**Background**

Builders of sputter, implant and evaporation tools need a high vacuum cryopump: a pump that freezes gas out of a process chamber and holds it. It hangs inlet up under a gate valve and runs for weeks. It is then emptied of its frozen gas in place. Operators want its state and its controls at the pump.

**Goals**

- Pump at least 8,000 L/s of water vapour and 2,500 L/s of air, and hold hydrogen, helium and neon too.
- Empty itself on command, warming the vessel to 80 °C at most.
- Start to vent released gas before the vessel is 20 kPa above atmosphere.
- Let the operator tilt the controls 30 degrees either way.
- Run 12,000 hours between overhauls, which must not open the vacuum.
- Stand free on the floor, inlet up, for service.
- Cost $9,000 or less to build, at 500 a year.

**Constraints**

- Inlet: ISO-K 320, 370 mm outside. Roughing line: KF25. Exhaust line: KF40.
- Height from the inlet face: 760 mm at most. In plan, with the controls closed, everything but the tool's hoses and mains leads stays within 300 mm of the inlet axis. Mass: 55 kg at most.
- The customer's compressor supplies helium at 22 bar and takes it back at 7 bar, through half-inch self-sealing couplings. Trapped cold gas that warms must not pass 32 bar.
- The tool offers 24 V DC (160 W at most), a fused 120 V AC outlet, nitrogen, air at 4 to 7 bar, and a host bus on an M12 plug.
- No zinc, paint or grease in the vacuum. The pump must meet RoHS.
- The maker is a vacuum equipment builder. Its tooling budget is $60,000 in all, and it has no foundry.

## Design

**Two temperatures behind one port**

The port sets the ceiling on speed. A cold shield that fits inside it has a mouth of 301 mm, or 712 cm². Water vapour at room temperature strikes 14.8 L/s on each cm², so 10,500 L/s is the most I can catch. Air gives 11.6 L/s per cm², or 8,300 L/s. To pump 2,500 L/s of air, 30% must get past whatever catches the water.

Water freezes out near 80 K. Nitrogen, oxygen and argon need less than 20 K. Hydrogen, helium and neon don't freeze even there and need charcoal. So I need two cold stages, and since the customer already has a helium compressor, I use a two-stage Gifford-McMahon refrigerator.

A chevron baffle would keep more heat off the colder stage, but it passes only about a quarter of the air, some 2,100 L/s. I choose a single louver: a small cap and five copper cones at 45 degrees on a 23 mm pitch. Seen straight on, each cone overlaps the next by 2.9 mm. Behind it a cap and eight dishes, 200 mm across, stand 16 mm apart on the second stage. The charcoal is bonded to the faces turned away from the inlet, in eight beds of 125 cm² each.

The shield is spun from 1.52 mm copper. It is nickel plated outside, because a surface of 0.26 m² facing a room-temperature wall takes 0.26 × 459 × 0.05 = 6 W when bright and about 120 W when black. Inside, the copper is oxidised black, except where the lugs are soldered on, to soak up stray radiation without paint. It clears the vessel by 7.3 mm, and by 5.6 mm at its screw heads.

**Where the refrigerator goes**

Entering from the side would make the pump short. But the valve plate and crankcase stand 156 mm off the vessel, whose radius is 162 mm. That makes 318 mm, beyond the 300 mm allowed. On the axis, the whole pump is 688 mm high, so the refrigerator goes through the end plate.

So tall a pump needs more to stand on than its 142 mm foot. Its centre of gravity lies about 370 mm above the floor, and on the foot alone it tips at only about 10 degrees. A service base therefore comes in the box: a 400 mm square of 6 mm aluminium, centred under the foot, with two cheeks held by longer M4 screws in place of the housing's four. The cheeks are notched where the foot flares 3 mm past the housing. On it the pump tips near 28 degrees, as 200 / 376 = 0.53, and the two screws on the lifted side then hold about 220 N each. The base weighs some 3 kg. It is screwed on while the pump still hangs, and comes off once the pump hangs again, because a fixed one would block the pad's open cover.

The crankcase and valve plate hold about 1.45 litres of metal. In steel they would add 7.5 kg and take the pump from 49 to over 56 kg, so they are 6061 aluminium.

The cylinders are thin 304 tube, because they join room temperature to the cold. The first has a 1.6 mm wall, or 375 mm², over 144 mm of free length. With a conductivity integral of 2.7 kW/m it leaks 7 W, and a wall twice as thick would leak 14 W. Its free wall carries 2.8 × 73 / (2 × 1.6) = 64 MPa at 28 bar.

**Moving 25 mm without touching an end**

The displacers are phenolic laminate, which conducts little heat. They hold the regenerators: bronze screens in the first, and 180 g of shot in the second. Lead shot would store more heat near 15 K, but RoHS rules it out, so the shot is tin-antimony.

A crank with 12.5 mm throw drives them at 72 rpm. A connecting rod of four throws would add 50 mm of height and push sideways with up to a quarter of the drive force. I use a Scotch yoke, made in one piece with its two rods. A 22 mm bearing runs in its 22.06 mm window. The crank alone sets the stroke, which leaves 1.5 mm at the cold ends and 2.5 mm at the warm end.

Gas pushes on the 11.95 mm rod with 112 mm² × 1.5 MPa = 168 N. I allow 250 N with friction, which is 3.1 N m at the crank. The motor gives 4.5 N m.

That margin decides the helium valves. A 40 mm rotary disc pressed on by 15 bar carries 1,900 N. At a friction of 0.1 and 13 mm radius it takes another 2.5 N m, too much for the motor. Two poppets, opened through rockers by eccentrics set half a turn apart, take about 0.15 N m: gas and spring hold each shut with 76 N, which the rocker halves, on a throw of 4 mm.

The drive is held down by four M6 screws and lifts out of the cylinders as one unit. The cylinders stay welded in, so an overhaul never opens the vacuum.

**Getting the gas out again**

One standpipe serves the purge valve, the roughing branch and the gauge, so the end plate needs one weld for the three. A 4 mm tube inside it leads nitrogen through the shield's floor to the arrays.

The relief pipe's mouth stands 60 mm clear of the end plate, where grit collects. Its spring presses with about 6 N on a seal of 22 mm, or 380 mm², so it lifts near 16 kPa.

On the helium side, a safety valve at the warm end of the cylinder opens at 28 bar.

**Two supplies**

The vessel's heater blanket takes 240 W, which the 24 V supply can't give. It therefore has its own leads to the 120 V outlet, and its thermostat opens at 71 °C. The controller, motor, valves and two 40 W heaters on the cold stages share the 24 V, at 5.8 A or 140 W. The board slides out on a tray. The control pad tilts on friction washers.

**Making 500 a year**

A die for the crankcase would eat the tooling budget, so crankcase and valve plate are milled from solid. The moulds I do pay for are small: the ABS pad case, its cover, and the rubber foot. The copper dishes are spun, which needs only a former for each shape. The vessel is rolled sheet between a turned flange and a turned end plate. The housing is laser cut and bent. Motor, bearings, service valves, gauge, feedthroughs, couplings and display are bought.

Assembly starts with brazing the cold finger. It is welded to the end plate, followed by the pipes, shell and inlet flange, and leak tested. Heaters and sensors are wired while the stations are still bare. Shield, array and louver then go in through the inlet, each bolted over indium foil. The drive is built on its valve plate, the displacers are pinned on, and the whole is lowered in. Service valves, cables, chassis, pad, housing and module follow. The blanket goes on last.

**Check**

- Water 8,000 L/s, air 2,500 L/s, and capacity for light gases: to be tested. The port allows the first two.
- Emptying itself on command: missed, because it works only if the tool switches the blanket's outlet, and the tool offers no more than a fused one. Before release, a relay worked by the controller must go into the blanket's leads; the emptying is then to be tested. The relay's output on the board, and a closed housing that keeps its mains side apart from the 24 V, have still to be worked out, and the model doesn't yet have them. Vessel at 80 °C at most: the thermostat opens at 71 °C, but its tolerance and the vessel's hottest spot have still to be measured.
- Venting before 20 kPa: near 16 kPa by the sum, but not shown until the spring's free length and tolerance are set and the lift is measured on a seal long held shut. Full flow is to be tested.
- Tilt of 30 degrees: met, 37 each way.
- Overhaul with the vacuum closed: met. 12,000 hours on dry polyethylene seals: to be tested.
- Standing free: met on the service base, where it tips near 28 degrees; it must not be left on the foot alone. The model shows the pump without this base.
- Cost and tooling: not costed; both must be priced against the $9,000 and $60,000 before release. Milled blocks, spun copper and only three moulds serve them.
- ISO-K 320, KF25, KF40 and helium couplings: met, with flanges of 370, 40 and 55 mm and half-inch couplings.
- Height: met, 688 of 760 mm. Plan: met, about 265 of 300 mm, at the motor cable. Mass: met, 49 of 55 kg.
- Helium below 32 bar: the valve opens at 28 bar; its flow is to be tested. It reaches the crankcase only through the exhaust valve, whose spring adds 18 N / 38 mm², or 4.7 bar. That does no harm: the trapped cold gas lies in the cylinders, which the valve guards directly, while the crankcase's gas is warm already and the cylinders can't fill it beyond the valve's 28 bar.
- 24 V supply: met, 140 of 160 W. The 120 V outlet feeds the blanket, nitrogen the purge valve and air the roughing valve, and the host has its M12 socket: met.
- No zinc, paint or grease in the vacuum: met for the drawn metals, as none is brass or zinc plated and the shield's inside is blackened by oxidising and not with paint. Braze and solder must be ordered free of zinc, and the seals fitted dry. RoHS: met for the pieces I make, with the brass gland under the exemption for leaded copper alloys; bought parts need their makers' declarations.

Three trade-offs remain. Tin-antimony stores less heat than lead, so the cooldown test must show the second stage below 20 K. The crank is overhung: 250 N at 56 mm from the motor's face is 14 N m, or 52 MPa in the plain 14 mm shaft and more at the keyway. Even three times that, 156 MPa, stays below the 240 MPa or so that C45 bears in reversed bending. And the motor's driver chips may run near 105 °C in 40 °C air, to be measured on the first board.

design.py (build123d, millimetres) builds the pieces and their assembly, and ends with product, the parts list, where each made piece names the folder of its shop programs. Its other words: bodies: what moves as one, the first standing still; joins: how the copies of a body hold; joints: a tree, each at 0 in the pose drawn; holds_by: the pair that keeps a setting, or hand, or load; stops: copies that meet at the end of a range; loops: pins that close a linkage; followers: pushed along until they touch; springs: their two ends; order: each copy with the way it comes from, and how far; show: about six seconds of the product at work; along: threaded on before the wire is fixed; yearly: how many are made in a year; spec: the ratings, loads, sizes and flows of such a product; harnesses: wires and cables with their ends, holds and runs, cut to length. Part 1 of 4:

FILE: design.py
"""High vacuum cryopump with a two-stage Gifford-McMahon refrigerator and a built-in controller, standing on its inlet."""
from math import cos, radians, sin, tan

from build123d import *


# Vessel
FLANGE_D, FLANGE_BORE, FLANGE_T = 370, 318, 17  # ISO-K 320
CLAW_IN, CLAW_OUT, CLAW_DEEP = 177.5, 182.5, 2  # ISO-K claw groove
VESSEL_D, VESSEL_H, WALL = 324, 420, 2.66
SHELL_Z, SHELL_SEAT = 11, VESSEL_D + 0.3
EDGE_BREAK = 0.4  # chamfer on the turned edges that a hand meets
END_T, END_RIM, END_BORE, END_SOCKET, END_MOUTH = 16, 14, 74, 8, 78
END_Z = VESSEL_H - END_T
SHELL_H = VESSEL_H - END_RIM - SHELL_Z
FEED_AT, FEED_HOLE, FEED_PITCH, FEED_T, FEED_H, FEED_RING = (0, -125), 14, 28, 6, 32, 20
FEED_SCREWS = [(x * FEED_PITCH / 2, y * FEED_PITCH / 2) for x in (-1, 1) for y in (-1, 1)]
EARTH_AT = (85, 120)

# Pipes and service valves
PIPE_D, PIPE_BORE, PIPE_HOLE, TUBE_WALL, BEND_R = 19.05, 12.7, 19.35, 1.6, 38
STAND_AT, STAND_L, UNION_THREAD, UNION_L = (-124, 0), 114, 18, 12
STAND_TOP, PURGE_D, PURGE_WALL, PURGE_L, UNION_RING = 10, 4, 0.5, 315, 9  # the purge tube leads nitrogen into the shield
BRANCH_Z, BRANCH_D, BRANCH_BORE, BRANCH_L = 479, 18, 12, 40
GAUGE_Z, RP_8, RP_4 = 440, (9.73, 0.907), (13.16, 1.337)  # ISO 7-1 pipe threads Rp 1/8 and 1/4
BOSS_D, BOSS_L, BOSS_BORE, BOSS_FLOOR, BOSS_SADDLE = 15.5, 22, 8.8, 11, 3  # for the gauge
KF_D, KF_RECESS, KF_DEEP, KF_RIM, KF_WEB, KF_BACK = 40, 26.2, 2.5, 3, 3.9, tan(radians(15))  # KF25
KF40 = (55, 41.2)  # outside and recess of the KF40 flange for the exhaust line
CLAMP_X = STAND_AT[0] - BRANCH_L - KF_WEB / 2
ELBOW_D, ELBOW_HOLE, ELBOW_FLANGE_L, SOCKET = 25.4, 25.7, 11, 4
VALVE_LEAN, CLAMP_TURN, PURGE_TURN = 25, 62, 125
SIDE_PORT = (0, 66, 20)
RELIEF_AT, RELIEF_Z, RELIEF_RUN, RELIEF_INSIDE = (105, -10), 466, 30, 60  # its mouth stands clear of grit on the end plate
RELIEF_RISE = RELIEF_Z - END_Z - BEND_R + RELIEF_INSIDE
PORT_D, PORT_L, PORT_BORE = 34, 36, 16
PLUG_THREAD, PLUG_PITCH, PLUG_L, PLUG_SEAT, PLUG_SEAT_DEEP = 24, 1.5, 10, 30, 1.5
PLUG_ROOT, PLUG_HEAD, PLUG_FLATS = PLUG_THREAD - 2.2, 16, 30
RELIEF_D, RELIEF_L, RELIEF_BORE, RELIEF_HEAD, RELIEF_FLOOR, RELIEF_WEB = 44, 26, 36, 14, 3, 6
RELIEF_VENT, RELIEF_VENT_R, RELIEF_THROAT, RELIEF_SEAT = 3, 5.5, 20.5, 25
RELIEF_SPRING, RELIEF_LIFT = (8.5, 0.7, 13), 3  # outside, wire, fitted length
RETAINER_T, SEAT_RING, POPPET_ROOT, POPPET_LIP, POPPET_GROOVE = 1, 17, 17.4, 19.6, 2.65  # the lip keeps the seat ring on the poppet
RELIEF_CLIP = RELIEF_FLOOR - RELIEF_SPRING[2] - RETAINER_T

# Cold finger
BORE_1, TUBE_1, BORE_2, TUBE_2, BRAZE_GAP = 73, 76.2, 30, 31.75, 0.1
STATION_1_Z, STATION_1_D, STATION_1_H, STATION_1_FLOOR, STATION_1_R, STATION_1_SOCKET = 218, 120, 42, 12, 51, 5
STATION_2_Z, STATION_2_D, STATION_2_H, STATION_2_FLOOR, STATION_2_R = 60, 75, 45, 10, 30
STATION_T, STATION_SCREWS, SLEEVE, FOIL = 16, 6, 5, 0.1
FUNNEL_D, RUN_OUT, RUN_OUT_L = 37, 0.4, 12  # the funnel closes the small seal; the hone runs out at the foot of each cylinder
CYLINDER_1_Z, CYLINDER_2_Z = STATION_1_Z + STATION_1_FLOOR, STATION_2_Z + STATION_2_FLOOR
CYLINDER_1_L, CYLINDER_2_L = END_Z + END_SOCKET - CYLINDER_1_Z, STATION_1_Z + STATION_1_SOCKET - CYLINDER_2_Z
DIODE, HEATER_D, HEATER_L, HEATER_IN = (4.3, 9, 4), 6, 20, 9.5  # the indium foil that beds each heater is not drawn
DIODE_IN, DIODE_ANGLE = 6, 330  # the diodes sit behind the stations, so that all leads are laid before shield and array go on
LEAD_R, LEAD_ANGLE, LEAD_SLOT, LEAD_NOTCH = 47, 30, 6.35, 17  # the second stage's leads lie in a slot of the first station, and pass a notch in foil and shield
WASHER, SPRING_WASHER = (4.3, 12, 1), (4.3, 9, 1)  # the conical washer follows the creep of the indium; drawn flat

# Arrays, whose dishes are (hole radius, flat radius, depth, wall angle, thickness, corner radius)
SHIELD = (40, 150.5, 204, 90, 1.52, 20)
SHIELD_Z, SHIELD_HOLE = STATION_1_Z - FOIL - SHIELD[4], 11
ARRAY_T, TIERS, TIER_PITCH = 0.76, 8, 16
ARRAY_CAP, TIER = (5, 85, 14, 45, 2 * ARRAY_T, 3), (40, 85, 14, 45, ARRAY_T, 3)
ARRAY_Z = STATION_2_Z - FOIL
SPACER, POST_R, POST_L = (4.3, 9.525, TIER_PITCH - ARRAY_T), 47, 145
LOUVER_CAP = (2, 7, 13.5, 45, ARRAY_T, 3)
LOUVER_RINGS = [(18 + 23 * k, 24 + 23 * k, 19.5, 45, ARRAY_T, 3) for k in range(5)]
LOUVER_EDGE = 0.25  # radius to which the cut rims are brushed
SPIDER_Z, SPIDER_T, SPIDER_W, SPIDER_R, RING_SEAT_W, RING_SEAT_DEEP = 13, 3.04, 12, 149, 9.525, 0.5
RING_SEATS = [ring[0] - 0.15 for ring in (LOUVER_CAP, *LOUVER_RINGS)]
LOUVER_Z = SPIDER_Z + SPIDER_T - RING_SEAT_DEEP + ARRAY_T
LUG_IN, LUG_R, LUG_W, LUG_T = 138, 143.5, 20, 9.53
LUG_Z = SPIDER_Z + SPIDER_T + FOIL
LUG_SCREWS = [90 * k + side * 2.3 for k in range(4) for side in (-1, 1)]

# Crankcase and valve plate
CASE_W, CASE_FRONT, CASE_BACK, CASE_H, CASE_CORNER = 120, -45, 58, 120, 4
CASE_L, CASE_Y = CASE_BACK - CASE_FRONT, (CASE_BACK + CASE_FRONT) / 2
PLATE_W, PLATE_T, SPIGOT_H = 152, 36, 4
CASE_Z = VESSEL_H + PLATE_T
CASE_TOP = CASE_Z + CASE_H
ROOM_W, ROOM_L, ROOM_R, ROOM_Y, ROOM_H = 90, 66, 10, 13, 90
CORD, GROOVE_W, GROOVE_DEEP, RING_OFF, CYLINDER_RING, CAN_RING = 2.5, 3.4, 1.9, 3.5, 80, 92  # O-rings
DRIVE_SCREWS, DRIVE_SINK = [(x, y) for x in (-68, 68) for y in (-30, 30)], 8
CASE_SCREWS, CASE_SINK = [(x, y) for x in (-52, 52) for y in (-37, 50)], 12
DOWELS, VENT_AT = [(-30, -35), (30, -35)], (9.5, 0)
CHASSIS_SCREWS = [(x, y) for x in (-50, 50) for y in (-25, 40)]
JUNCTION_Y, JUNCTION_Z = 8, 492
LEAD_IN = 0.6  # at 30 degrees, for O-rings and bushes

# Helium lines and their safety valve
LINE_W, LINE_L, LINE_T, LINE_R, LINE_BORE, LINE_RING, LINE_SCREWS = 24, 54, 10, 6, 10, 14, [(0, -20), (0, 20)]
SUPPLY_L, RETURN_L, COUPLING_L = 110, 30, 46
SAFETY_AT, SAFETY_Z = (-30, 14), 18

# Motor, crank and yoke
SHAFT_Z, SHAFT_D, KEY_W, KEYWAY = 510, 14, 5, 9.3
MOTOR_D, MOTOR_L, MOTOR_PILOT, MOTOR_SCREW_R, BYPASS_X = 80, 82, 50, 33, 40.5
CAN_D, CAN_BORE, CAN_L, CAN_SEAT, CAN_SINK = 101.6, 88.9, 100, 102, 2
MOTOR_Y = CASE_BACK - CAN_SINK
LID_H, LID_T, LID_R, LID_PORT = 110, 19, 12, 25
LID_Y = MOTOR_Y + CAN_L - CAN_SINK
TIE_BOLTS = [(u, v) for u in (-30, 30) for v in (-52, 52)]
THROW, PIN_ANGLE, PIN_D, PIN_END, CLIP_GROOVE = 12.5, 135, 8, -6.5, (7.6, 0.9)
PIN_AT = (THROW * cos(radians(PIN_ANGLE)), THROW * sin(radians(PIN_ANGLE)))
ECCENTRIC, JOURNAL_D, JOURNAL_L, BEARING_W, WEB_D = 4, 25, 9, 7, 36
WEB_Y, WEB_T, HUB_Y, HUB_T = 8, 8, 34, 10
YOKE_W, YOKE_H, YOKE_T, YOKE_R, SLOT_W, SLOT_H, SLOT_LEAD_IN = 64, 42, 14, 6, 50, 22.06, 1.5
YOKE_Z = SHAFT_Z + PIN_AT[0]
ROD_D, ROD_EYE, UPPER_ROD_L, LOWER_ROD_L = 11.95, 7, 41, 105
GUIDE_D, GUIDE_BORE, GUIDE_L = 10, 4.2, 62  # two posts keep the yoke from turning on its rods
GUIDES = [(x, -(YOKE_T + GUIDE_D) / 2 - 0.2) for x in (-28, 28)]
K5 = 0.007  # oversize of the bearing seats
BUSH_D, BUSH_L, ROD_HOLE, SEAL_D, SEAL_DEEP, GLAND_L, GLAND_PIN_R = 14, 15, 12.5, 20, 16, 12, 8.7
CAP_SEAL = (12.02, 15.2, 5.3)
SEAL_NOSE_L, SEAL_NOSE_ANGLE = 1.8, 20
NOSE_ROOM_D, NOSE_ROOM_DEEP = 15, GLAND_L + CAP_SEAL[2] + 0.1

# Helium valves
INLET_AT, EXHAUST_AT, PIVOT_X = (17, 29.5), (-17, 20.5), 34
VALVE_BORE, VALVE_DEEP, VALVE_MOUTH, VALVE_STEP, BODY_H, BODY_PORT = 14, 32, 26, 11, 18, 9.5
THROAT, BODY_RIM, NOSE_RING_Z, RIM_RING_Z = 7, 12, 3.5, 15
INLET_HOLES = [(INLET_AT[0] + 10.5 * cos(radians(a)), INLET_AT[1] + 10.5 * sin(radians(a))) for a in (215, 265)]
EXHAUST_NOTCH, SUPPLY_Z = (-17, 6), 13
STEM_D, STEM_L, VALVE_SPRING, VALVE_LIFT = 4, 50, (10, 1, 10), 1.5
SEAT_Z = CASE_Z - BODY_H
ROCKER_Z, ROCKER_L, ROCKER_H, ROCKER_T, ROCKER_SWING = 486, 40, 8, 6.35, 4.5
FRAME_W, FRAME_L, FRAME_Y, FRAME_T, FRAME_H, EAR_IN, EAR_W, EAR_GAP = 82, 32, 25, 22, 36, 28, 16, 6.7
FRAME_SCREWS = [(35, 15), (-35, 35)]

# Displacers
LARGE_D, LARGE_L, LARGE_BED, LARGE_FLOOR, LARGE_SEAL_Z = 72.6, 157, 50, 20, 126
SMALL_D, SMALL_L, SMALL_BED, SMALL_FLOOR, SMALL_SEAL_Z = 29.7, 159, 20, 10, 118
LINK_PIN, PIN_IN, CAP_L, TRUNNION_L, GAS_R, GAS_HOLE, LINK_GAS_R = 5, 10, 24, 34, 18, 4, 6
SEAL_W, SEAL_T, SEAL_SLIT, SEAL_GROOVE, EXPANDER_T, LINK_GAP = 4, 1.5, 0.8, 2.1, 0.3, 1
SEAL_RINGS = [(0, 90), (SEAL_W / 2, 270)]  # height and slit of the two rings in a groove: each covers the slit of the other
LARGE_Z = YOKE_Z - YOKE_H / 2 - LOWER_ROD_L + ROD_EYE + PIN_IN - LARGE_L

# Electronics housing
HOUSING_W, HOUSING_L, HOUSING_Z, HOUSING_H, HOUSING_T = 136, 250, 532.5, 125.5, 1.9
SHEET_T, SHEET_R, CLINCH_HOLE = 1.9, 2, 5.4
HOUSING_BACK = CASE_FRONT + HOUSING_L
CHASSIS_W, CHASSIS_DROP, CHASSIS_RISE, CHASSIS_NOSE = HOUSING_W - 2 * HOUSING_T - 0.6, 56, 76, 5
HOUSING_SCREW_Y, HOUSING_SCREW_Z = (26, 185), 541
GROMMET_HOLE, GROMMETS, PAD_CABLE_Z = 25, [(-40, 74), (40, 74)], 610  # trunk and motor cable enter apart
GRIP_HOLE, GRIP_FLATS, GRIP_WALL = 10, 9, 2  # for the strain relief of the pad
TRAY_W, TRAY_L, TRAY_H, TRAY_SCREWS = 131, 115, 77, [(-40, 190), (40, 190)]
SOCKET_X, SOCKET_Z, SOCKET_HOLES = (-25, 25), 55, (20.2, 16.2)  # GX20 supply inlet and M12 host socket
BOARD_W, BOARD_L, BOARD_T, BOARD_Y, STANDOFF = 116, 96, 1.6, 139, 8
BOARD_HOLES = [(x, y) for x in (-53, 53) for y in (-43, 43)]
BOARD_PLUGS = {"supply": (-25, 40), "host": (25, 40), "loads": (-31, -40), "sensors": (-1, -40), "pad": (19, -40), "motor": (37, -40)}
TRAY_Z = CASE_TOP + SHEET_T
RAIL_W, RAIL_H, RAIL_L, RAIL_GAP = 9.5, 18, 114, 0.6
RAIL_Y, RAIL_Z = HOUSING_BACK - SHEET_T - 0.8 - RAIL_L / 2, TRAY_Z + SHEET_T + RAIL_GAP
FOOT_W, FOOT_T, FOOT_Y, FOOT_R, FOOT_FLARE, FOOT_RIM, FOOT_WEB = 126, 30, 20, 6, 15, 14, 5  # under the centre of gravity

# Control pad
PAD_W, PAD_H, PAD_R, PAD_T, PAD_WALL, PAD_Y, PAD_Z, DRAFT = 222, 138, 9, 22, 2.5, -90, 591, 1
PAD_FILLET, ROOT_FILLET = PAD_WALL / 2, 0.8  # inside corners, and the roots of bosses and lugs
COVER_T, WINDOW_W, WINDOW_H, WINDOW_Y = 3, 170, 22, -35
TAB_W, TAB_H, NOTCH_W, NOTCH_H = 43, 13, 44.5, 17
HINGE_D, HINGE_Y, HINGE_IN, HINGE_OUT, HINGE_PIN_L, COVER_SWING = 6, 72.2, 58, 78, 20, 246
PANEL_Z, PANEL_T, PANEL_SCREWS = 17.5, 1.52, [(x, y) for x in (-100, 100) for y in (-58, 58)]
DISPLAY_X, DISPLAY_Z, VIEW_W, VIEW_H = -19, 10.5, 100, 13
DISPLAY_SCREWS = [(DISPLAY_X + x, WINDOW_Y + y) for x in (-57.5, 57.5) for y in (-12.5, 12.5)]
SCROLL_X, SCROLL_W, KEYBOARD_Y, MAGNET_IN, MAGNETS = (55, 75), 14, 20, 1.4, [(-45, -58), (45, -58)]
KEY_TAIL_X, SCROLL_TAIL_Y, PAD_SOCKET_X = 20, (WINDOW_Y - 3.5, WINDOW_Y + 3.5), -20
BRACKET_W, BRACKET_H, PAD_PIVOT, PAD_LUG_T, WASHER_GAP, TILT = 106, 86, 20, 3, 0.8, (-37, 37)
PAD_LUG_X = BRACKET_W / 2 - SHEET_T - WASHER_GAP - PAD_LUG_T / 2
BRACKET_REACH = CASE_FRONT - PAD_Y - PAD_PIVOT
BRACKET_HOLE, BRACKET_SCREWS = GROMMET_HOLE + 9, [(x, z) for x in (-33, 33) for z in (2, 32)]

# Heater blanket and labels. A wrap is (inside radius, thickness, height, degrees).
SEAM, SEAM_GAP, STUD_ANGLE, EYE_R = 214, 14, 10.5, 169.6
MAT_Z, JACKET_Z, BLANKET_TOP, FILM = 29, 55, 358, 0.5
STUD_ZS, STUD_ROWS = [42 + 76 * k for k in range(5)], (STUD_ANGLE - SEAM_GAP / 2, 360 - STUD_ANGLE - SEAM_GAP / 2)
MAT = (VESSEL_D / 2 - 0.1, 1.6, BLANKET_TOP - MAT_Z, 360 - SEAM_GAP)
JACKET = (MAT[0] + MAT[1], 1, BLANKET_TOP - JACKET_Z, 360 - SEAM_GAP)
BLANKET_R = JACKET[0] + JACKET[1]
HEM, PATCH_CORNER = (BLANKET_R, FILM, JACKET[2], 2 * STUD_ROWS[0]), 4
HEM_STARTS = (0, JACKET[3] - HEM[3])
PATCH, WEIGHT_LABEL, HAZARD_LABEL = (BLANKET_R, 1, 34, 9), (BLANKET_R, FILM, 130, 19.5), (BLANKET_R, FILM, 108, 23)
RATING_LABEL, TYPE_LABEL = (BLANKET_R, FILM, 66, 25), (VESSEL_D / 2, FILM, 40, 58)

# Wiring
P_CLIP_W, P_CLIP_T, P_CLIP_LEG, CLIP_WASHER = 10, 1.2, 8, (4.3, 9, 0.8)
SIDE_CLIPS, PILOT_CLIP_AT, LID_CLIP_X = [(-CASE_W / 2, -35, 505), (-CASE_W / 2, 47, 516)], (-104, 31), 40
CLIP_SPACER, CLIP_DIP = (4.3, 8, 10), 15  # the front clip stands off and dips, to lead the sensor cables under the swing of the pad
CLIP_POSTS, CLIP_POST_D = [(-28, 45), (9, 45), (34, 45)], 7.1  # clinch standoffs for the clips of trunk, pad cable and motor cable
FEED_PIN_R, CUP_D, CUP_L, INLET_PIN_X, HOST_PIN_R = 4.5, 1.6, 4, 5.5, 2.75  # solder cups
WIND_1, WIND_2 = TUBE_1 / 2 + 2.5, TUBE_2 / 2 + 2.1  # radii on which the leads wind round the cylinders
PLUG_TAIL = Pos(-2, 0, 41) * Rot(0, -20, 0)  # the end of a plug's rubber bushing leans with its cable
PLUG_KEY, PLUG_TURNS, GAUGE_L, GAUGE_PLUG_L = (1.6, 3, 9), (0, 235), 55, 26  # the contacts inside the round plugs are not drawn
SOCKETS = {"Micro-Fit 1x2": (7.1, 4.1, 6), "Micro-Fit 1x3": (10.1, 4.1, 6), "Micro-Fit 2x2": (7.1, 7.1, 6),  # width, height and depth inside
           "JST PH 4": (10, 4.7, 4.5), "FFC 10": (11.2, 0.6, 3), "FFC 2": (3.2, 0.6, 3)}

UP = (Align.CENTER, Align.CENTER, Align.MIN)
DOWN = (Align.CENTER, Align.CENTER, Align.MAX)
CUT, SIDES = Mode.SUBTRACT, (-1, 1)
X, Y, Z = Vector(1, 0, 0), Vector(0, 1, 0), Vector(0, 0, 1)


def facing(origin, z_dir, x_dir=None):
    return Plane(origin, x_dir=x_dir, z_dir=z_dir).location


def polar(radius, angle, z=0):
    return radius * cos(radians(angle)), radius * sin(radians(angle)), z


def bolt_circle(radius, count, start=0):
    return [polar(radius, start + 360 * k / count)[:2] for k in range(count)]


def turned(*profile, broken=()):
    """A body of revolution about z, from (diameter, z) corners, of which the broken ones are chamfered."""
    with BuildPart() as body:
        with BuildSketch(Plane.XZ) as section:
            Polygon(*[(d / 2, z) for d, z in profile], align=None)
            for d, z in broken:
                chamfer(section.vertices().sort_by_distance((d / 2, z, 0))[0], EDGE_BREAK)
        revolve(axis=Axis.Z)
    return body.part


def sleeve(bore, outside, length):
    return turned((bore, 0), (outside, 0), (outside, length), (bore, length))


def wrap(radius, thickness, height, angle):
    with BuildPart() as band:
        with BuildSketch(Plane.XZ):
            with Locations((radius, 0)):
                Rectangle(thickness, height, align=Align.MIN)
        revolve(axis=Axis.Z, revolution_arc=angle)
    return band.part


def dish(hole, flat, depth, angle, t, corner, edge=0):
    """A spun dish whose inner floor lies on z = 0; `edge` rounds its cut rims."""
    a = radians(angle)
    rim, heel = flat + depth / tan(a), (flat + t * tan(a / 2), -t)
    with BuildPart() as spun:
        with BuildSketch(Plane.XZ) as section:
            Polygon((hole, -t), heel, (rim + t * sin(a), depth - t * cos(a)), (rim, depth), (flat, 0), (hole, 0), align=None)
            fillet(section.vertices().sort_by_distance((flat, 0, 0))[0], corner)
            fillet(section.vertices().sort_by_distance((*heel, 0))[0], corner + t)
            if edge:
                corners = section.vertices().sort_by(Axis.X)
                fillet(corners[:2] + corners[-2:], edge)
        revolve(axis=Axis.Z)
    return spun.part


def channel(width, height, t):
    """The section of a bent channel: its back on y = 0, its legs toward -y."""
    with BuildSketch() as section:
        RectangleRounded(width, 2 * height, SHEET_R + t, align=(Align.CENTER, Align.MAX))
        with Locations((0, -height)):
            RectangleRounded(width - 2 * t, 2 * (height - t), SHEET_R, mode=CUT)
            Rectangle(width, height, align=(Align.CENTER, Align.MAX), mode=CUT)
    return section.sketch


def angle_section(foot, height):
    """The section of a bent angle with its outer corner at the origin."""
    with BuildSketch() as section:
        RectangleRounded(3 * foot, 2 * height, SHEET_R + SHEET_T, align=Align.MIN)
        with Locations((SHEET_T, SHEET_T)):
            RectangleRounded(3 * foot, 2 * height, SHEET_R, align=Align.MIN, mode=CUT)
        Rectangle(foot, height, align=Align.MIN, mode=Mode.INTERSECT)
    return section.sketch


def ring_groove(bore):
    """The room of a face groove below z = 0, for an O-ring of this bore."""
    return Pos(0, 0, -GROOVE_DEEP) * sleeve(bore + CORD - GROOVE_W, bore + CORD + GROOVE_W, GROOVE_DEEP)


def lead_in(d):
    """The room of a chamfer at the mouth of a bore below z = 0."""
    deep = LEAD_IN / tan(radians(30))
    return turned((0, -deep), (d, -deep), (d + 2 * LEAD_IN, 0), (0, 0))


def kf_face(bore, tube, d=KF_D, recess=KF_RECESS):
    """The corners of a KF flange with its face on z = 0."""
    return (bore, KF_DEEP), (recess, KF_DEEP), (recess, 0), (d, 0), (d, KF_RIM), (tube, KF_RIM + KF_BACK * (d - tube) / 2)


def plug_thread():
    """The corners of a plug's thread and relief, below its head at z = 0."""
    return (PLUG_ROOT, -PLUG_L), (PLUG_THREAD, 1.1 - PLUG_L), (PLUG_THREAD, -3), (PLUG_ROOT, -3), (PLUG_ROOT, 0)


# ---- Vessel and pipes
def make_inlet_flange():
    floor = FLANGE_T - CLAW_DEEP
    rims, lip = [(FLANGE_BORE, 0), (FLANGE_D, 0), (FLANGE_D, FLANGE_T), (2 * CLAW_OUT, FLANGE_T)], (2 * CLAW_IN, FLANGE_T)
    return turned(*rims, (2 * CLAW_OUT, floor), (2 * CLAW_IN, floor), lip, (SHELL_SEAT, FLANGE_T), (SHELL_SEAT, SHELL_Z), (FLANGE_BORE, SHELL_Z),
                  broken=[*rims, lip])


def make_shell():
    bore, rims = VESSEL_D - 2 * WALL, ((VESSEL_D, 0), (VESSEL_D, SHELL_H))
    return turned((bore, 0), *rims, (bore, SHELL_H), broken=rims)


def make_end_plate():
    spigot, step, socket = VESSEL_D - 2 * WALL - 0.3, END_T - END_RIM, TUBE_1 + 0.2
    with BuildPart() as plate:
        add(turned((socket, 0), (spigot, 0), (spigot, step), (VESSEL_D - 2, step), (VESSEL_D, step + 1), (VESSEL_D, END_T - 1), (VESSEL_D - 2, END_T),
                   (END_MOUTH, END_T), (END_BORE, END_T - 2), (END_BORE, END_SOCKET), (socket, END_SOCKET)))
        with Locations(STAND_AT, RELIEF_AT):
            Hole(PIPE_HOLE / 2)
        with Locations((*FEED_AT, END_T)):
            Hole(FEED_HOLE / 2)
            with Locations(*FEED_SCREWS):
                Hole(2, 10)
        with Locations((*EARTH_AT, END_T), (*PILOT_CLIP_AT, END_T)):
            Hole(2, 10)
        with Locations(*[(*at, END_T) for at in DRIVE_SCREWS]):
            Hole(3, 11)
    return plate.part


def make_standpipe():
    neck, roof, socket = STAND_L - UNION_L - 3, STAND_L - STAND_TOP, PURGE_D + BRAZE_GAP
    with BuildPart() as pipe:
        add(turned((PIPE_BORE, 0), (PIPE_D, 0), (PIPE_D, neck), (UNION_THREAD, neck), (UNION_THREAD, STAND_L - 1), (UNION_THREAD - 2, STAND_L),
                   (socket, STAND_L), (socket, roof), (PIPE_BORE, roof)))
        with Locations(facing((0, 0, BRANCH_Z - END_Z), -X)):
            Cylinder(BRANCH_BORE / 2, PIPE_D, align=UP, mode=CUT)
        with Locations(facing((0, 0, GAUGE_Z - END_Z), Y)):
            Cylinder(BOSS_BORE / 2, PIPE_D, align=UP, mode=CUT)
    return pipe.part


def make_purge_tube():
    return sleeve(PURGE_D - 2 * PURGE_WALL, PURGE_D, PURGE_L)


def make_gauge_boss():
    with BuildPart() as boss:
        add(turned((BOSS_BORE, -BOSS_SADDLE), (BOSS_D, -BOSS_SADDLE), (BOSS_D, BOSS_L), (RP_8[0], BOSS_L), (RP_8[0], BOSS_FLOOR), (BOSS_BORE, BOSS_FLOOR)))
        with Locations(facing((0, 0, -PIPE_D / 2), Y)):
            Cylinder(PIPE_D / 2, KF_D, mode=CUT)  # saddle on the standpipe
    return boss.part


def make_branch():
    with BuildPart() as branch:
        add(turned(*kf_face(BRANCH_BORE, BRANCH_D), (BRANCH_D, BRANCH_L - 5), (BRANCH_BORE, BRANCH_L - 5)))
        with Locations(facing((0, 0, BRANCH_L), Y)):
            Cylinder(PIPE_D / 2, KF_D, mode=CUT)  # saddle on the standpipe
    return branch.part


def make_elbow_flange():
    bore, seat = 22, ELBOW_FLANGE_L - SOCKET
    return turned(*kf_face(bore, 28), (28, ELBOW_FLANGE_L), (ELBOW_HOLE, ELBOW_FLANGE_L), (ELBOW_HOLE, seat), (bore, seat))


def bent_tube(d, rise, run):
    """Up from the origin, then a quarter turn toward +x."""
    with BuildPart() as tube:
        with BuildLine(Plane.XZ):
            FilletPolyline((0, 0), (0, rise + BEND_R), (run + BEND_R, rise + BEND_R), radius=BEND_R)
        with BuildSketch():
            Circle(d / 2)
            Circle(d / 2 - TUBE_WALL, mode=CUT)
        sweep()
    return tube.part


def make_roughing_elbow():
    return bent_tube(ELBOW_D, SOCKET, SOCKET)


def make_relief_elbow():
    return bent_tube(PIPE_D, RELIEF_RISE, RELIEF_RUN)


def make_relief_port():
    floor, seat = PORT_L - 16, PORT_L - PLUG_SEAT_DEEP
    return turned((PIPE_HOLE, 0), (23, 0), (23, 6), (PORT_D, 14), (PORT_D, PORT_L), (PLUG_SEAT, PORT_L), (PLUG_SEAT, seat), (PLUG_THREAD, seat),
                  (PLUG_THREAD, floor), (PORT_BORE, floor), (PORT_BORE, SOCKET), (PIPE_HOLE, SOCKET))


def make_relief_cap():
    web, cone = RELIEF_FLOOR + RELIEF_WEB, (RELIEF_SEAT - RELIEF_THROAT) / 2
    flange = [(d, RELIEF_L - z) for d, z in reversed(kf_face(RELIEF_BORE, RELIEF_D, *KF40))]
    with BuildPart() as cap:
        add(turned((PORT_BORE, -PLUG_L), *plug_thread(), (RELIEF_D, 0), *flange, (RELIEF_BORE, RELIEF_HEAD), (RELIEF_SEAT, RELIEF_HEAD),
                   (RELIEF_THROAT, RELIEF_HEAD - cone), (RELIEF_THROAT, web), (5.2, web), (5.2, RELIEF_FLOOR), (PORT_BORE, RELIEF_FLOOR),
                   broken=[(RELIEF_D, 0), *flange[1:]]))
        with PolarLocations(RELIEF_VENT_R, 6, 30):
            Hole(RELIEF_VENT / 2)
    return cap.part


def make_relief_poppet():
    clip, lip = RELIEF_CLIP - RELIEF_HEAD, -POPPET_GROOVE
    return turned((0, clip - 3), (4, clip - 3), (5, clip - 2.5), (5, clip - 0.7), (4, clip - 0.7), (4, clip + 0.05), (5, clip + 0.05),
                  (5, lip - 1), (POPPET_LIP, lip - 1), (POPPET_LIP, lip), (POPPET_ROOT, lip), (POPPET_ROOT, 0), (28, 0), (28, 2), (26, 3), (0, 3))


def make_spring_retainer():
    stop = RETAINER_T + RELIEF_SPRING[2] - RELIEF_LIFT
    return turned((5.1, 0), (10, 0), (10, RETAINER_T), (6.8, RETAINER_T), (6.8, stop), (5.1, stop))


# ---- Cold finger and arrays
def cylinder(bore, tube, length, mouth):
    return turned((bore, RUN_OUT_L + 1), (bore + RUN_OUT, RUN_OUT_L), (bore + RUN_OUT, 0), (tube, 0), (tube, length), (mouth, length), (bore, length - 2))


def make_first_cylinder():
    return cylinder(BORE_1, TUBE_1, CYLINDER_1_L, END_BORE)


def make_second_cylinder():
    return cylinder(BORE_2, TUBE_2, CYLINDER_2_L, BORE_2 + 0.6)


def heat_station(d, height, tube, floor, screw_r, *middle):
    socket = tube + BRAZE_GAP
    collar = round(tube + 2 * SLEEVE)
    with BuildPart() as station:
        add(turned((d, 0), (d, STATION_T), (collar, STATION_T), (collar, height), (socket, height), (socket, floor), *middle))
        with PolarLocations(screw_r, STATION_SCREWS):
            Hole(2)
        with Locations(polar(d / 2 - DIODE_IN, DIODE_ANGLE)):
            Hole(2)
        with Locations((0, HEATER_IN - d / 2)):
            Hole(HEATER_D / 2 + 0.05)
        with Locations(facing((0, -d / 2, STATION_T / 2), -Y)):
            Hole(1.5, HEATER_IN)
    return station.part


def make_first_station():
    socket, throat = TUBE_2 + BRAZE_GAP, BORE_2 + 0.3
    with BuildPart() as station:
        add(heat_station(STATION_1_D, STATION_1_H, TUBE_1, STATION_1_FLOOR, STATION_1_R,
                         (FUNNEL_D, STATION_1_FLOOR), (throat, STATION_1_SOCKET + 0.5), (throat, STATION_1_SOCKET), (socket, STATION_1_SOCKET), (socket, 0)))
        with BuildSketch():
            with Locations(polar(STATION_1_D / 2, LEAD_ANGLE)):
                SlotCenterToCenter(STATION_1_D - 2 * LEAD_R, LEAD_SLOT, rotation=LEAD_ANGLE)
        extrude(amount=STATION_T, mode=CUT)
    return station.part


def make_second_station():
    return heat_station(STATION_2_D, STATION_2_H, TUBE_2, STATION_2_FLOOR, STATION_2_R, (0, STATION_2_FLOOR), (0, 0))


def make_shield():
    with BuildPart() as shield:
        add(dish(*SHIELD))
        with PolarLocations(STATION_1_R, STATION_SCREWS):
            Hole(2.25)
        with Locations(STAND_AT):
            Hole(SHIELD_HOLE / 2)
        with Locations(polar(LEAD_R, -LEAD_ANGLE)):
            Hole(LEAD_NOTCH / 2)
        with Locations(*[facing((0, 0, SHIELD_Z - LUG_Z - LUG_T / 2), polar(1, a)) for a in LUG_SCREWS]):
            Cylinder(1.7, VESSEL_D, align=UP, mode=CUT)
    return shield.part


def make_shield_lug():
    with BuildPart() as lug:
        with BuildSketch():
            with Locations((LUG_IN - LUG_R, 0)):
                Rectangle(LUG_W, LUG_W, align=(Align.MIN, Align.CENTER))
            with Locations((-LUG_R, 0)):
                Circle(SHIELD[1], mode=Mode.INTERSECT)
        extrude(amount=LUG_T)
        Hole(2)
        with Locations(*[facing((-LUG_R, 0, LUG_T / 2), polar(1, a)) for a in LUG_SCREWS[:2]]):
            Cylinder(1.5, VESSEL_D, align=UP, mode=CUT)
    return lug.part


def make_louver_spider():
    with BuildPart() as spider:
        with BuildSketch() as cross:
            Rectangle(2 * SPIDER_R, SPIDER_W)
            Rectangle(SPIDER_W, 2 * SPIDER_R)
            fillet(cross.vertices(), 2)
        extrude(amount=SPIDER_T)
        with PolarLocations(LUG_R, 4):
            Hole(2.5)
        with BuildSketch(Plane.XY.offset(SPIDER_T)):  # a seat for each ring
            for r in reversed(RING_SEATS):
                Circle(r + RING_SEAT_W)
                Circle(r, mode=CUT)
        extrude(amount=-RING_SEAT_DEEP, mode=CUT)
    return spider.part


def make_louver_cap():
    return dish(*LOUVER_CAP, LOUVER_EDGE)


def make_louver_ring(k):
    return dish(*LOUVER_RINGS[k], LOUVER_EDGE)


def make_array_cap():
    with BuildPart() as cap:
        add(dish(*ARRAY_CAP))
        with PolarLocations(POST_R, 4, 45):
            Hole(2.25)
        with PolarLocations(STATION_2_R, STATION_SCREWS):
            Hole(2.25)
    return cap.part


def make_array_tier():
    with BuildPart() as tier:
        add(dish(*TIER))
        with PolarLocations(POST_R, 4, 45):
            Hole(2.25)
    return tier.part


def make_array_spacer():
    return sleeve(*SPACER)


# ---- Drive
def room_outline(grow=0):
    with BuildSketch() as room:
        with Locations((0, ROOM_Y)):
            RectangleRounded(ROOM_W + 2 * grow, ROOM_L + 2 * grow, ROOM_R + grow)
    return room.sketch


def make_valve_plate():
    with BuildPart() as plate:
        with BuildSketch():
            with Locations((0, CASE_Y)):
                RectangleRounded(PLATE_W, CASE_L, CASE_CORNER)
        extrude(amount=PLATE_T)
        Cylinder(END_BORE / 2 - 0.05, SPIGOT_H, align=DOWN)
        with BuildSketch(Plane.XY.offset(PLATE_T)):
            add(room_outline(RING_OFF + GROOVE_W / 2))
            add(room_outline(RING_OFF - GROOVE_W / 2), mode=CUT)
        extrude(amount=-GROOVE_DEEP, mode=CUT)
        with Locations((0, 0, GROOVE_DEEP)):
            add(ring_groove(CYLINDER_RING), mode=CUT)
        with Locations((0, 0, PLATE_T)):
            CounterBoreHole(ROD_HOLE / 2, BUSH_D / 2, BUSH_L)
            add(lead_in(BUSH_D), mode=CUT)
            with Locations(INLET_AT, EXHAUST_AT):
                CounterBoreHole(VALVE_BORE / 2, VALVE_MOUTH / 2, VALVE_STEP, VALVE_DEEP)
                add([lead_in(VALVE_MOUTH), Pos(0, 0, -VALVE_STEP) * lead_in(VALVE_BORE)], mode=CUT)
            with Locations(*INLET_HOLES):
                Hole(GAS_HOLE / 2)  # inlet valve to cylinder
            with Locations(EXHAUST_AT):
                Hole(3.3)  # cylinder to exhaust valve
            with Locations(EXHAUST_NOTCH):
                Hole(4, VALVE_STEP)  # exhaust valve to crankcase
            with Locations(*DRIVE_SCREWS):
                CounterBoreHole(3.3, 5.5, DRIVE_SINK)
            with Locations(*FRAME_SCREWS, *GUIDES):
                Hole(2, 12)
            with Locations(*DOWELS):
                Hole(2.49, 10)
        with Locations(facing((0, 0, -SPIGOT_H), -Z)):
            CounterBoreHole(SEAL_D / 2, PLUG_THREAD / 2, GLAND_L, SEAL_DEEP)
            Hole(NOSE_ROOM_D / 2, NOSE_ROOM_DEEP)
        with Locations(*[facing(at, -Z) for at in CASE_SCREWS]):
            CounterBoreHole(3.3, 5.5, CASE_SINK)
        with Locations(facing((INLET_AT[0], CASE_BACK, SUPPLY_Z), Y, Z)):
            Hole(3.5, CASE_BACK - INLET_AT[1])  # supply to inlet valve
            add(ring_groove(LINE_RING), mode=CUT)
            with Locations(*LINE_SCREWS):
                Hole(3, 13.5)
        with Locations(facing((SAFETY_AT[0], CASE_BACK, SAFETY_Z), Y)):
            CounterBoreHole(2.5, RP_4[0] / 2, 15, CASE_BACK - SAFETY_AT[1] + 2)  # cylinder to safety valve
        with Locations(facing(SAFETY_AT, -Z)):
            Hole(GAS_HOLE / 2, SAFETY_Z)
    return plate.part


def make_crankcase():
    with BuildPart() as case:
        with BuildSketch():
            with Locations((0, CASE_Y)):
                RectangleRounded(CASE_W, CASE_L, CASE_CORNER)
        extrude(amount=CASE_H)
        extrude(room_outline(), ROOM_H, mode=CUT)
        with Locations(*[facing(at, -Z) for at in CASE_SCREWS]):
            Hole(3, 15)
        with Locations(*[facing(at, -Z) for at in DOWELS]):
            Hole(2.51, 10)
        with Locations((0, 0, CASE_H)):
            CounterBoreHole(PLUG_THREAD / 2, PLUG_SEAT / 2, PLUG_SEAT_DEEP, CASE_H - ROOM_H - BUSH_L)
            Hole(BUSH_D / 2)
            add(Pos(0, 0, ROOM_H + BUSH_L - CASE_H) * lead_in(BUSH_D), mode=CUT)
            with Locations(VENT_AT):
                Hole(1.5)  # vents the room above the rod
            with Locations(*CHASSIS_SCREWS):
                Hole(2, 10)
        with Locations(facing((0, MOTOR_Y, SHAFT_Z - CASE_Z), Y, Z)):
            Cylinder(CAN_SEAT / 2, CAN_SINK, align=UP, mode=CUT)
            add(ring_groove(CAN_RING), mode=CUT)
            Hole(MOTOR_PILOT / 2, 20)
            with PolarLocations(MOTOR_SCREW_R, 4, 45):
                Hole(2, 20)
            with PolarLocations(BYPASS_X, 2, 90):
                Hole(3.5, 22)  # return gas passes round the motor
            with Locations(*TIE_BOLTS):
                Hole(3, 20)
        with Locations(facing((-CASE_W / 2, JUNCTION_Y, JUNCTION_Z - CASE_Z), -X), *[facing(Vector(at) - Z * CASE_Z, -X) for at in SIDE_CLIPS]):
            Hole(2, 10)
    return case.part


def make_end_plug():
    with BuildPart() as plug:
        add(turned((BUSH_D, -PLUG_L), *plug_thread(), (PORT_D, 0), (PORT_D, PLUG_HEAD - 1), (PORT_D - 2, PLUG_HEAD), (0, PLUG_HEAD),
                   (0, PLUG_HEAD - 5), (BUSH_D, PLUG_HEAD - 5)))
        with Locations(*[(side * (PLUG_FLATS / 2 + 5), 0, PLUG_HEAD) for side in SIDES]):
            Box(10, PORT_D, 10, align=DOWN, mode=CUT)
    return plug.part


def make_motor_can():
    return sleeve(CAN_BORE, CAN_D, CAN_L)


def make_motor_lid():
    with BuildPart() as lid:
        with BuildSketch():
            RectangleRounded(LID_H, CASE_W, LID_R)
        extrude(amount=LID_T)
        Cylinder(CAN_SEAT / 2, CAN_SINK, align=UP, mode=CUT)
        with Locations((0, 0, CAN_SINK + GROOVE_DEEP)):
            add(ring_groove(CAN_RING), mode=CUT)
        with Locations(*TIE_BOLTS):
            Hole(3.3)
        with Locations((LID_PORT, 0, LID_T)):
            Hole(FEED_HOLE / 2)
            with Locations(*FEED_SCREWS):
                Hole(2, 10)
        with Locations((-LID_PORT, 0, LID_T)):
            Hole(LINE_BORE / 2)
            add(ring_groove(LINE_RING), mode=CUT)
            with Locations(*LINE_SCREWS):
                Hole(3, 13.5)
        with Locations(facing((LID_H / 2, LID_CLIP_X, LID_T / 2), X)):
            Hole(2, 10)
    return lid.part


def make_helium_flange():
    with BuildPart() as flange:
        with BuildSketch():
            RectangleRounded(LINE_W, LINE_L, LINE_R)
        extrude(amount=LINE_T)
        with Locations((0, 0, LINE_T)):
            CounterBoreHole(LINE_BORE / 2, PIPE_HOLE / 2, SOCKET)
            with Locations(*LINE_SCREWS):
                Hole(3.3)
    return flange.part


def make_helium_tube(length):
    return sleeve(PIPE_BORE, PIPE_D, length)


def keyed_hub(y, thickness, offset, way, screws):
    """A disc on the motor's shaft with an eccentric journal for a valve bearing on one side."""
    with BuildPart() as hub:
        with Locations((0, 0, y)):
            Cylinder(WEB_D / 2, thickness, align=UP)
        with Locations(facing((0, offset, y + thickness * (way > 0)), Z * way)):
            Cylinder(JOURNAL_D / 2 + 1, 1, align=UP)
            Cylinder((JOURNAL_D + K5) / 2, JOURNAL_L, align=UP)
        Hole(SHAFT_D / 2, 2 * HUB_Y)
        Box(KEYWAY, KEY_W, 4 * HUB_Y, align=(Align.MIN, Align.CENTER, Align.CENTER), mode=CUT)
        with Locations(*[facing((0, 0, y + thickness / 2), side) for side in screws]):
            Cylinder(2, WEB_D, align=UP, mode=CUT)
    return hub.part


def make_crank():
    root, wide = CLIP_GROOVE
    side, seat = BEARING_W / 2, PIN_D + K5
    with BuildPart() as crank:
        add(keyed_hub(WEB_Y, WEB_T, -ECCENTRIC, 1, [X]))
        with Locations(PIN_AT):
            add(turned((0, PIN_END), (seat, PIN_END), (seat, -side - wide), (root, -side - wide), (root, -side), (seat, -side),
                       (seat, side), (PIN_D + 2, side), (PIN_D + 2, WEB_Y), (0, WEB_Y)))
    return crank.part


def make_eccentric():
    return keyed_hub(HUB_Y, HUB_T, ECCENTRIC, -1, [X, Y])


def make_yoke():
    """Frame and both rods are one piece, so that the rods are ground in line."""
    with BuildPart() as yoke:
        with BuildSketch(Plane.XZ):
            RectangleRounded(YOKE_W, YOKE_H, YOKE_R)
            RectangleRounded(SLOT_W, SLOT_H, YOKE_R, mode=CUT)
        extrude(amount=YOKE_T / 2, both=True)
        with BuildSketch(Plane.XZ.offset(-YOKE_T / 2)):  # leads the drive bearing in
            RectangleRounded(SLOT_W + 2 * SLOT_LEAD_IN, SLOT_H + 2 * SLOT_LEAD_IN, YOKE_R + SLOT_LEAD_IN)
        extrude(amount=2 * SLOT_LEAD_IN, taper=30, mode=CUT)
        for side, length in ((1, UPPER_ROD_L), (-1, LOWER_ROD_L)):
            with Locations(facing((0, 0, side * YOKE_H / 2), Z * side)):
                add(turned((0, 0), (ROD_D + 1.5, 0), (ROD_D, 1), (ROD_D, length - 2), (ROD_D - 1.5, length), (0, length)))
        with Locations(facing((0, 0, ROD_EYE - LOWER_ROD_L - YOKE_H / 2), Y)):
            Hole(LINK_PIN / 2 + 0.05)
    return yoke.part


def make_yoke_guide():
    return sleeve(GUIDE_BORE, GUIDE_D, GUIDE_L)


def make_gland():
    with BuildPart() as gland:
        add(turned((ROD_HOLE, 0), (PLUG_THREAD, 0), (PLUG_THREAD, 6), (PLUG_ROOT, 7.1), (PLUG_ROOT, GLAND_L), (ROD_HOLE, GLAND_L)))
        with PolarLocations(GLAND_PIN_R, 2, 90):
            Cylinder(1.25, 4, align=UP, mode=CUT)  # for a pin spanner
    return gland.part


def make_cap_seal():
    bore, d, length = CAP_SEAL
    tip = d - 2 * SEAL_NOSE_L * tan(radians(SEAL_NOSE_ANGLE))
    return turned((bore, 0), (d, 0), (d, length - SEAL_NOSE_L), (tip, length), (bore, length))


def make_valve_body():
    nose, rim, step = VALVE_BORE - 0.1, VALVE_MOUTH - 0.1, BODY_H - VALVE_STEP
    with BuildPart() as body:
        add(turned((THROAT, 0), (nose - 1, 0), (nose, 0.5), (nose, step), (16, step), (16, BODY_RIM), (rim, BODY_RIM), (rim, BODY_H),
                   (STEM_D + 2.4, BODY_H), (STEM_D + 2.4, BODY_H - 2), (STEM_D + 0.1, BODY_H - 2), (STEM_D + 0.1, BODY_RIM), (THROAT, BODY_RIM)))
        for d, z in ((VALVE_BORE, NOSE_RING_Z), (VALVE_MOUTH, RIM_RING_Z)):
            with Locations((0, 0, z - 1)):
                add(sleeve(d - 2.3, d, 2), mode=CUT)  # O-ring groove
        with Locations(facing((0, 0, BODY_PORT), Y)):
            Hole(GAS_HOLE / 2)
    return body.part


def make_valve_poppet():
    bore = STEM_D - 0.02
    return turned((bore, -6), (7.6, -6), (7.6, -4), (11, -4), (11, -0.5), (10, 0), (bore, 0))


def make_rocker():
    with BuildPart() as rocker:
        with BuildSketch():
            with Locations((-5, 0)):
                RectangleRounded(ROCKER_L + 5, ROCKER_H, 2, align=(Align.MIN, Align.CENTER))
        extrude(amount=ROCKER_T / 2, both=True)
        Hole(2.05)
    return rocker.part


def make_rocker_frame():
    with BuildPart() as frame:
        with BuildSketch():
            with Locations((0, FRAME_Y)):
                RectangleRounded(FRAME_W, FRAME_L, 3)
        extrude(amount=FRAME_T)
        for side, (_, y) in ((1, INLET_AT), (-1, EXHAUST_AT)):
            with Locations((side * (FRAME_W / 2 + EAR_IN) / 2, y, FRAME_T)):
                Box(FRAME_W / 2 - EAR_IN, EAR_W, FRAME_H - FRAME_T, align=UP)
                Box(FRAME_W / 2 - EAR_IN, EAR_GAP, FRAME_H - FRAME_T, align=UP, mode=CUT)
            with Locations(facing((side * PIVOT_X, y, ROCKER_Z - CASE_Z), Y)):
                Hole(1.99)
        with Locations(INLET_AT, EXHAUST_AT, *FRAME_SCREWS):
            Hole(2.25)
    return frame.part


def displacer(d, length, bore, seal_z, bed, floor, hole):
    root = bore - 2 * SEAL_GROOVE
    return turned((hole, 0), (d - 2, 0), (d, 1), (d, seal_z), (root, seal_z), (root, seal_z + SEAL_W + 0.1), (d, seal_z + SEAL_W + 0.1),
                  (d, length), (bed, length), (bed, floor), (hole, floor))


def make_large_displacer():
    with BuildPart() as body:
        add(displacer(LARGE_D, LARGE_L, BORE_1, LARGE_SEAL_Z, LARGE_BED, LARGE_FLOOR, SMALL_BED))
        with PolarLocations(GAS_R, 4, 45):
            Hole(GAS_HOLE / 2)
        with Locations(facing((0, 0, PIN_IN), Y), facing((0, 0, LARGE_L - PIN_IN), Y)):
            Hole(LINK_PIN / 2 + 0.05)
    return body.part

def make_small_displacer():
    with BuildPart() as body:
        add(displacer(SMALL_D, SMALL_L, BORE_2, SMALL_SEAL_Z, SMALL_BED, SMALL_FLOOR, 5))
        with Locations(facing((0, 0, SMALL_L + LINK_GAP - PIN_IN), Y)):
            Hole(LINK_PIN / 2 + 0.05)
    return body.part


def make_displacer_cap():
    with BuildPart() as cap:
        Cylinder(LARGE_BED / 2 - 0.05, CAP_L, align=UP)
        with Locations((0, 0, CAP_L)):
            Hole(ROD_HOLE / 2, PIN_IN + ROD_EYE + 1)
        with PolarLocations(GAS_R, 4, 45):
            Hole(GAS_HOLE / 2)
        with Locations(facing((0, 0, CAP_L - PIN_IN), Y)):
            Hole(LINK_PIN / 2 - 0.01)
    return cap.part


def make_trunnion():
    with BuildPart() as trunnion:
        Cylinder(SMALL_BED / 2 - 0.05, TRUNNION_L)
        with PolarLocations(LINK_GAS_R, 2):
            Hole(GAS_HOLE / 2)
        with Locations(facing((0, 0, PIN_IN), Y), facing((0, 0, -PIN_IN), Y)):
            Hole(LINK_PIN / 2 - 0.01)
    return trunnion.part


def make_seal_ring(bore):
    with BuildPart() as ring:
        add(sleeve(bore - 2 * SEAL_T, bore, SEAL_W / 2))
        with Locations((bore / 2, 0)):
            Box(4 * SEAL_T, SEAL_SLIT, SEAL_W, align=UP, mode=CUT)
    return ring.part


# ---- Housing and control pad
def make_chassis():
    with BuildPart() as chassis:
        with BuildSketch(Plane((0, HOUSING_BACK, SHEET_T), X, -Y)):
            add(channel(CHASSIS_W, CHASSIS_DROP + SHEET_T, SHEET_T))
        extrude(amount=HOUSING_L - CHASSIS_NOSE)
        with BuildSketch(Plane((0, CASE_FRONT, 0), Y, X)):
            add(angle_section(CHASSIS_NOSE, CHASSIS_RISE))
        extrude(amount=CASE_W / 2, both=True)
        Hole(PORT_D / 2 + 2)
        with Locations(*CHASSIS_SCREWS, *TRAY_SCREWS):
            Hole(2.25)
        with Locations(*GROMMETS, facing((0, CASE_FRONT, PAD_CABLE_Z - CASE_TOP), -Y)):
            Hole(GROMMET_HOLE / 2)
        with Locations(*CLIP_POSTS):
            Hole(CLIP_POST_D / 2)
        with Locations(*[facing((x, CASE_FRONT, PAD_Z + z - CASE_TOP), -Y) for x, z in BRACKET_SCREWS],
                       *[facing((0, y, HOUSING_SCREW_Z - CASE_TOP), X) for y in HOUSING_SCREW_Y]):
            Hole(CLINCH_HOLE / 2)
    return chassis.part


def make_housing():
    with BuildPart() as housing:
        with BuildSketch(Plane((0, HOUSING_BACK, HOUSING_H), X, -Y)):
            add(channel(HOUSING_W, HOUSING_H, HOUSING_T))
        extrude(amount=HOUSING_L)
        with Locations(*[facing((0, y, HOUSING_SCREW_Z - HOUSING_Z), X) for y in HOUSING_SCREW_Y]):
            Hole(2.5)
    return housing.part


def make_module_tray():
    with BuildPart() as tray:
        with BuildSketch(Plane((0, HOUSING_BACK, 0), -Y, -X)):
            add(angle_section(TRAY_L, TRAY_H))
        extrude(amount=TRAY_W / 2, both=True)
        with Locations(*TRAY_SCREWS):
            Hole(CLINCH_HOLE / 2)
        with Locations(*[(x, BOARD_Y + y) for x, y in BOARD_HOLES]):
            Hole(2.1)
        for x, d in zip(SOCKET_X, SOCKET_HOLES):
            with Locations(facing((x, HOUSING_BACK, SOCKET_Z), Y)):
                Hole(d / 2)
    return tray.part


def make_module_rail():
    with BuildPart() as rail:
        with BuildSketch(Plane.XZ):
            add(angle_section(RAIL_W, RAIL_H))
        extrude(amount=RAIL_L / 2, both=True)
    return rail.part


def make_controller_board():
    with BuildPart() as board:
        Box(BOARD_W, BOARD_L, BOARD_T, align=UP)
        with Locations(*BOARD_HOLES):
            Hole(1.6)
    return board.part


def make_foot():
    with BuildPart() as foot:
        for z, width, taper, mode in ((0, FOOT_W, FOOT_FLARE, Mode.ADD), (FOOT_WEB, FOOT_W - 2 * FOOT_RIM, 2, CUT)):
            flare = (FOOT_T - z) * tan(radians(taper))
            with BuildSketch(Plane.XY.offset(FOOT_T)) as sole:
                Circle(width / 2 + flare)
                Rectangle(width + 2 * flare, width / 2 + flare, align=(Align.CENTER, Align.MAX))
                fillet(sole.vertices().group_by(Axis.Y)[0].filter_by(lambda v: abs(v.X) > 1), FOOT_R + flare)
            extrude(amount=z - FOOT_T, taper=taper, mode=mode)
    return foot.part


def bracket_ear():
    """The outline of an ear, from the bracket's back at x = 0."""
    with BuildSketch() as ear:
        Polygon((0, -BRACKET_H / 2), (11, -BRACKET_H / 2), (BRACKET_REACH + 8, -6), (BRACKET_REACH + 8, 6), (11, BRACKET_H / 2), (0, BRACKET_H / 2), align=None)
        fillet(ear.vertices().group_by(Axis.X)[-1], 8)
        with Locations((BRACKET_REACH, 0)):
            Circle(2.15, mode=CUT)
    return ear.sketch


def make_pad_bracket():
    with BuildPart() as bracket:
        extrude(channel(BRACKET_W, BRACKET_REACH + 8, SHEET_T), BRACKET_H / 2, both=True)
        with BuildSketch(Plane((0, 0, 0), -Y, -X)):
            add(bracket_ear())
        extrude(amount=BRACKET_W, both=True, mode=Mode.INTERSECT)
        with Locations(*[facing((x, 0, z), Y) for x, z in BRACKET_SCREWS]):
            Hole(2.25)
        with Locations(facing((0, 0, PAD_CABLE_Z - PAD_Z), Y)):
            Hole(BRACKET_HOLE / 2)
    return bracket.part


def grip_hole():
    with BuildPart() as hole:
        Cylinder(GRIP_HOLE / 2, GRIP_WALL, align=UP)
        Box(GRIP_HOLE, GRIP_FLATS, GRIP_WALL, align=UP, mode=Mode.INTERSECT)
    return hole.part
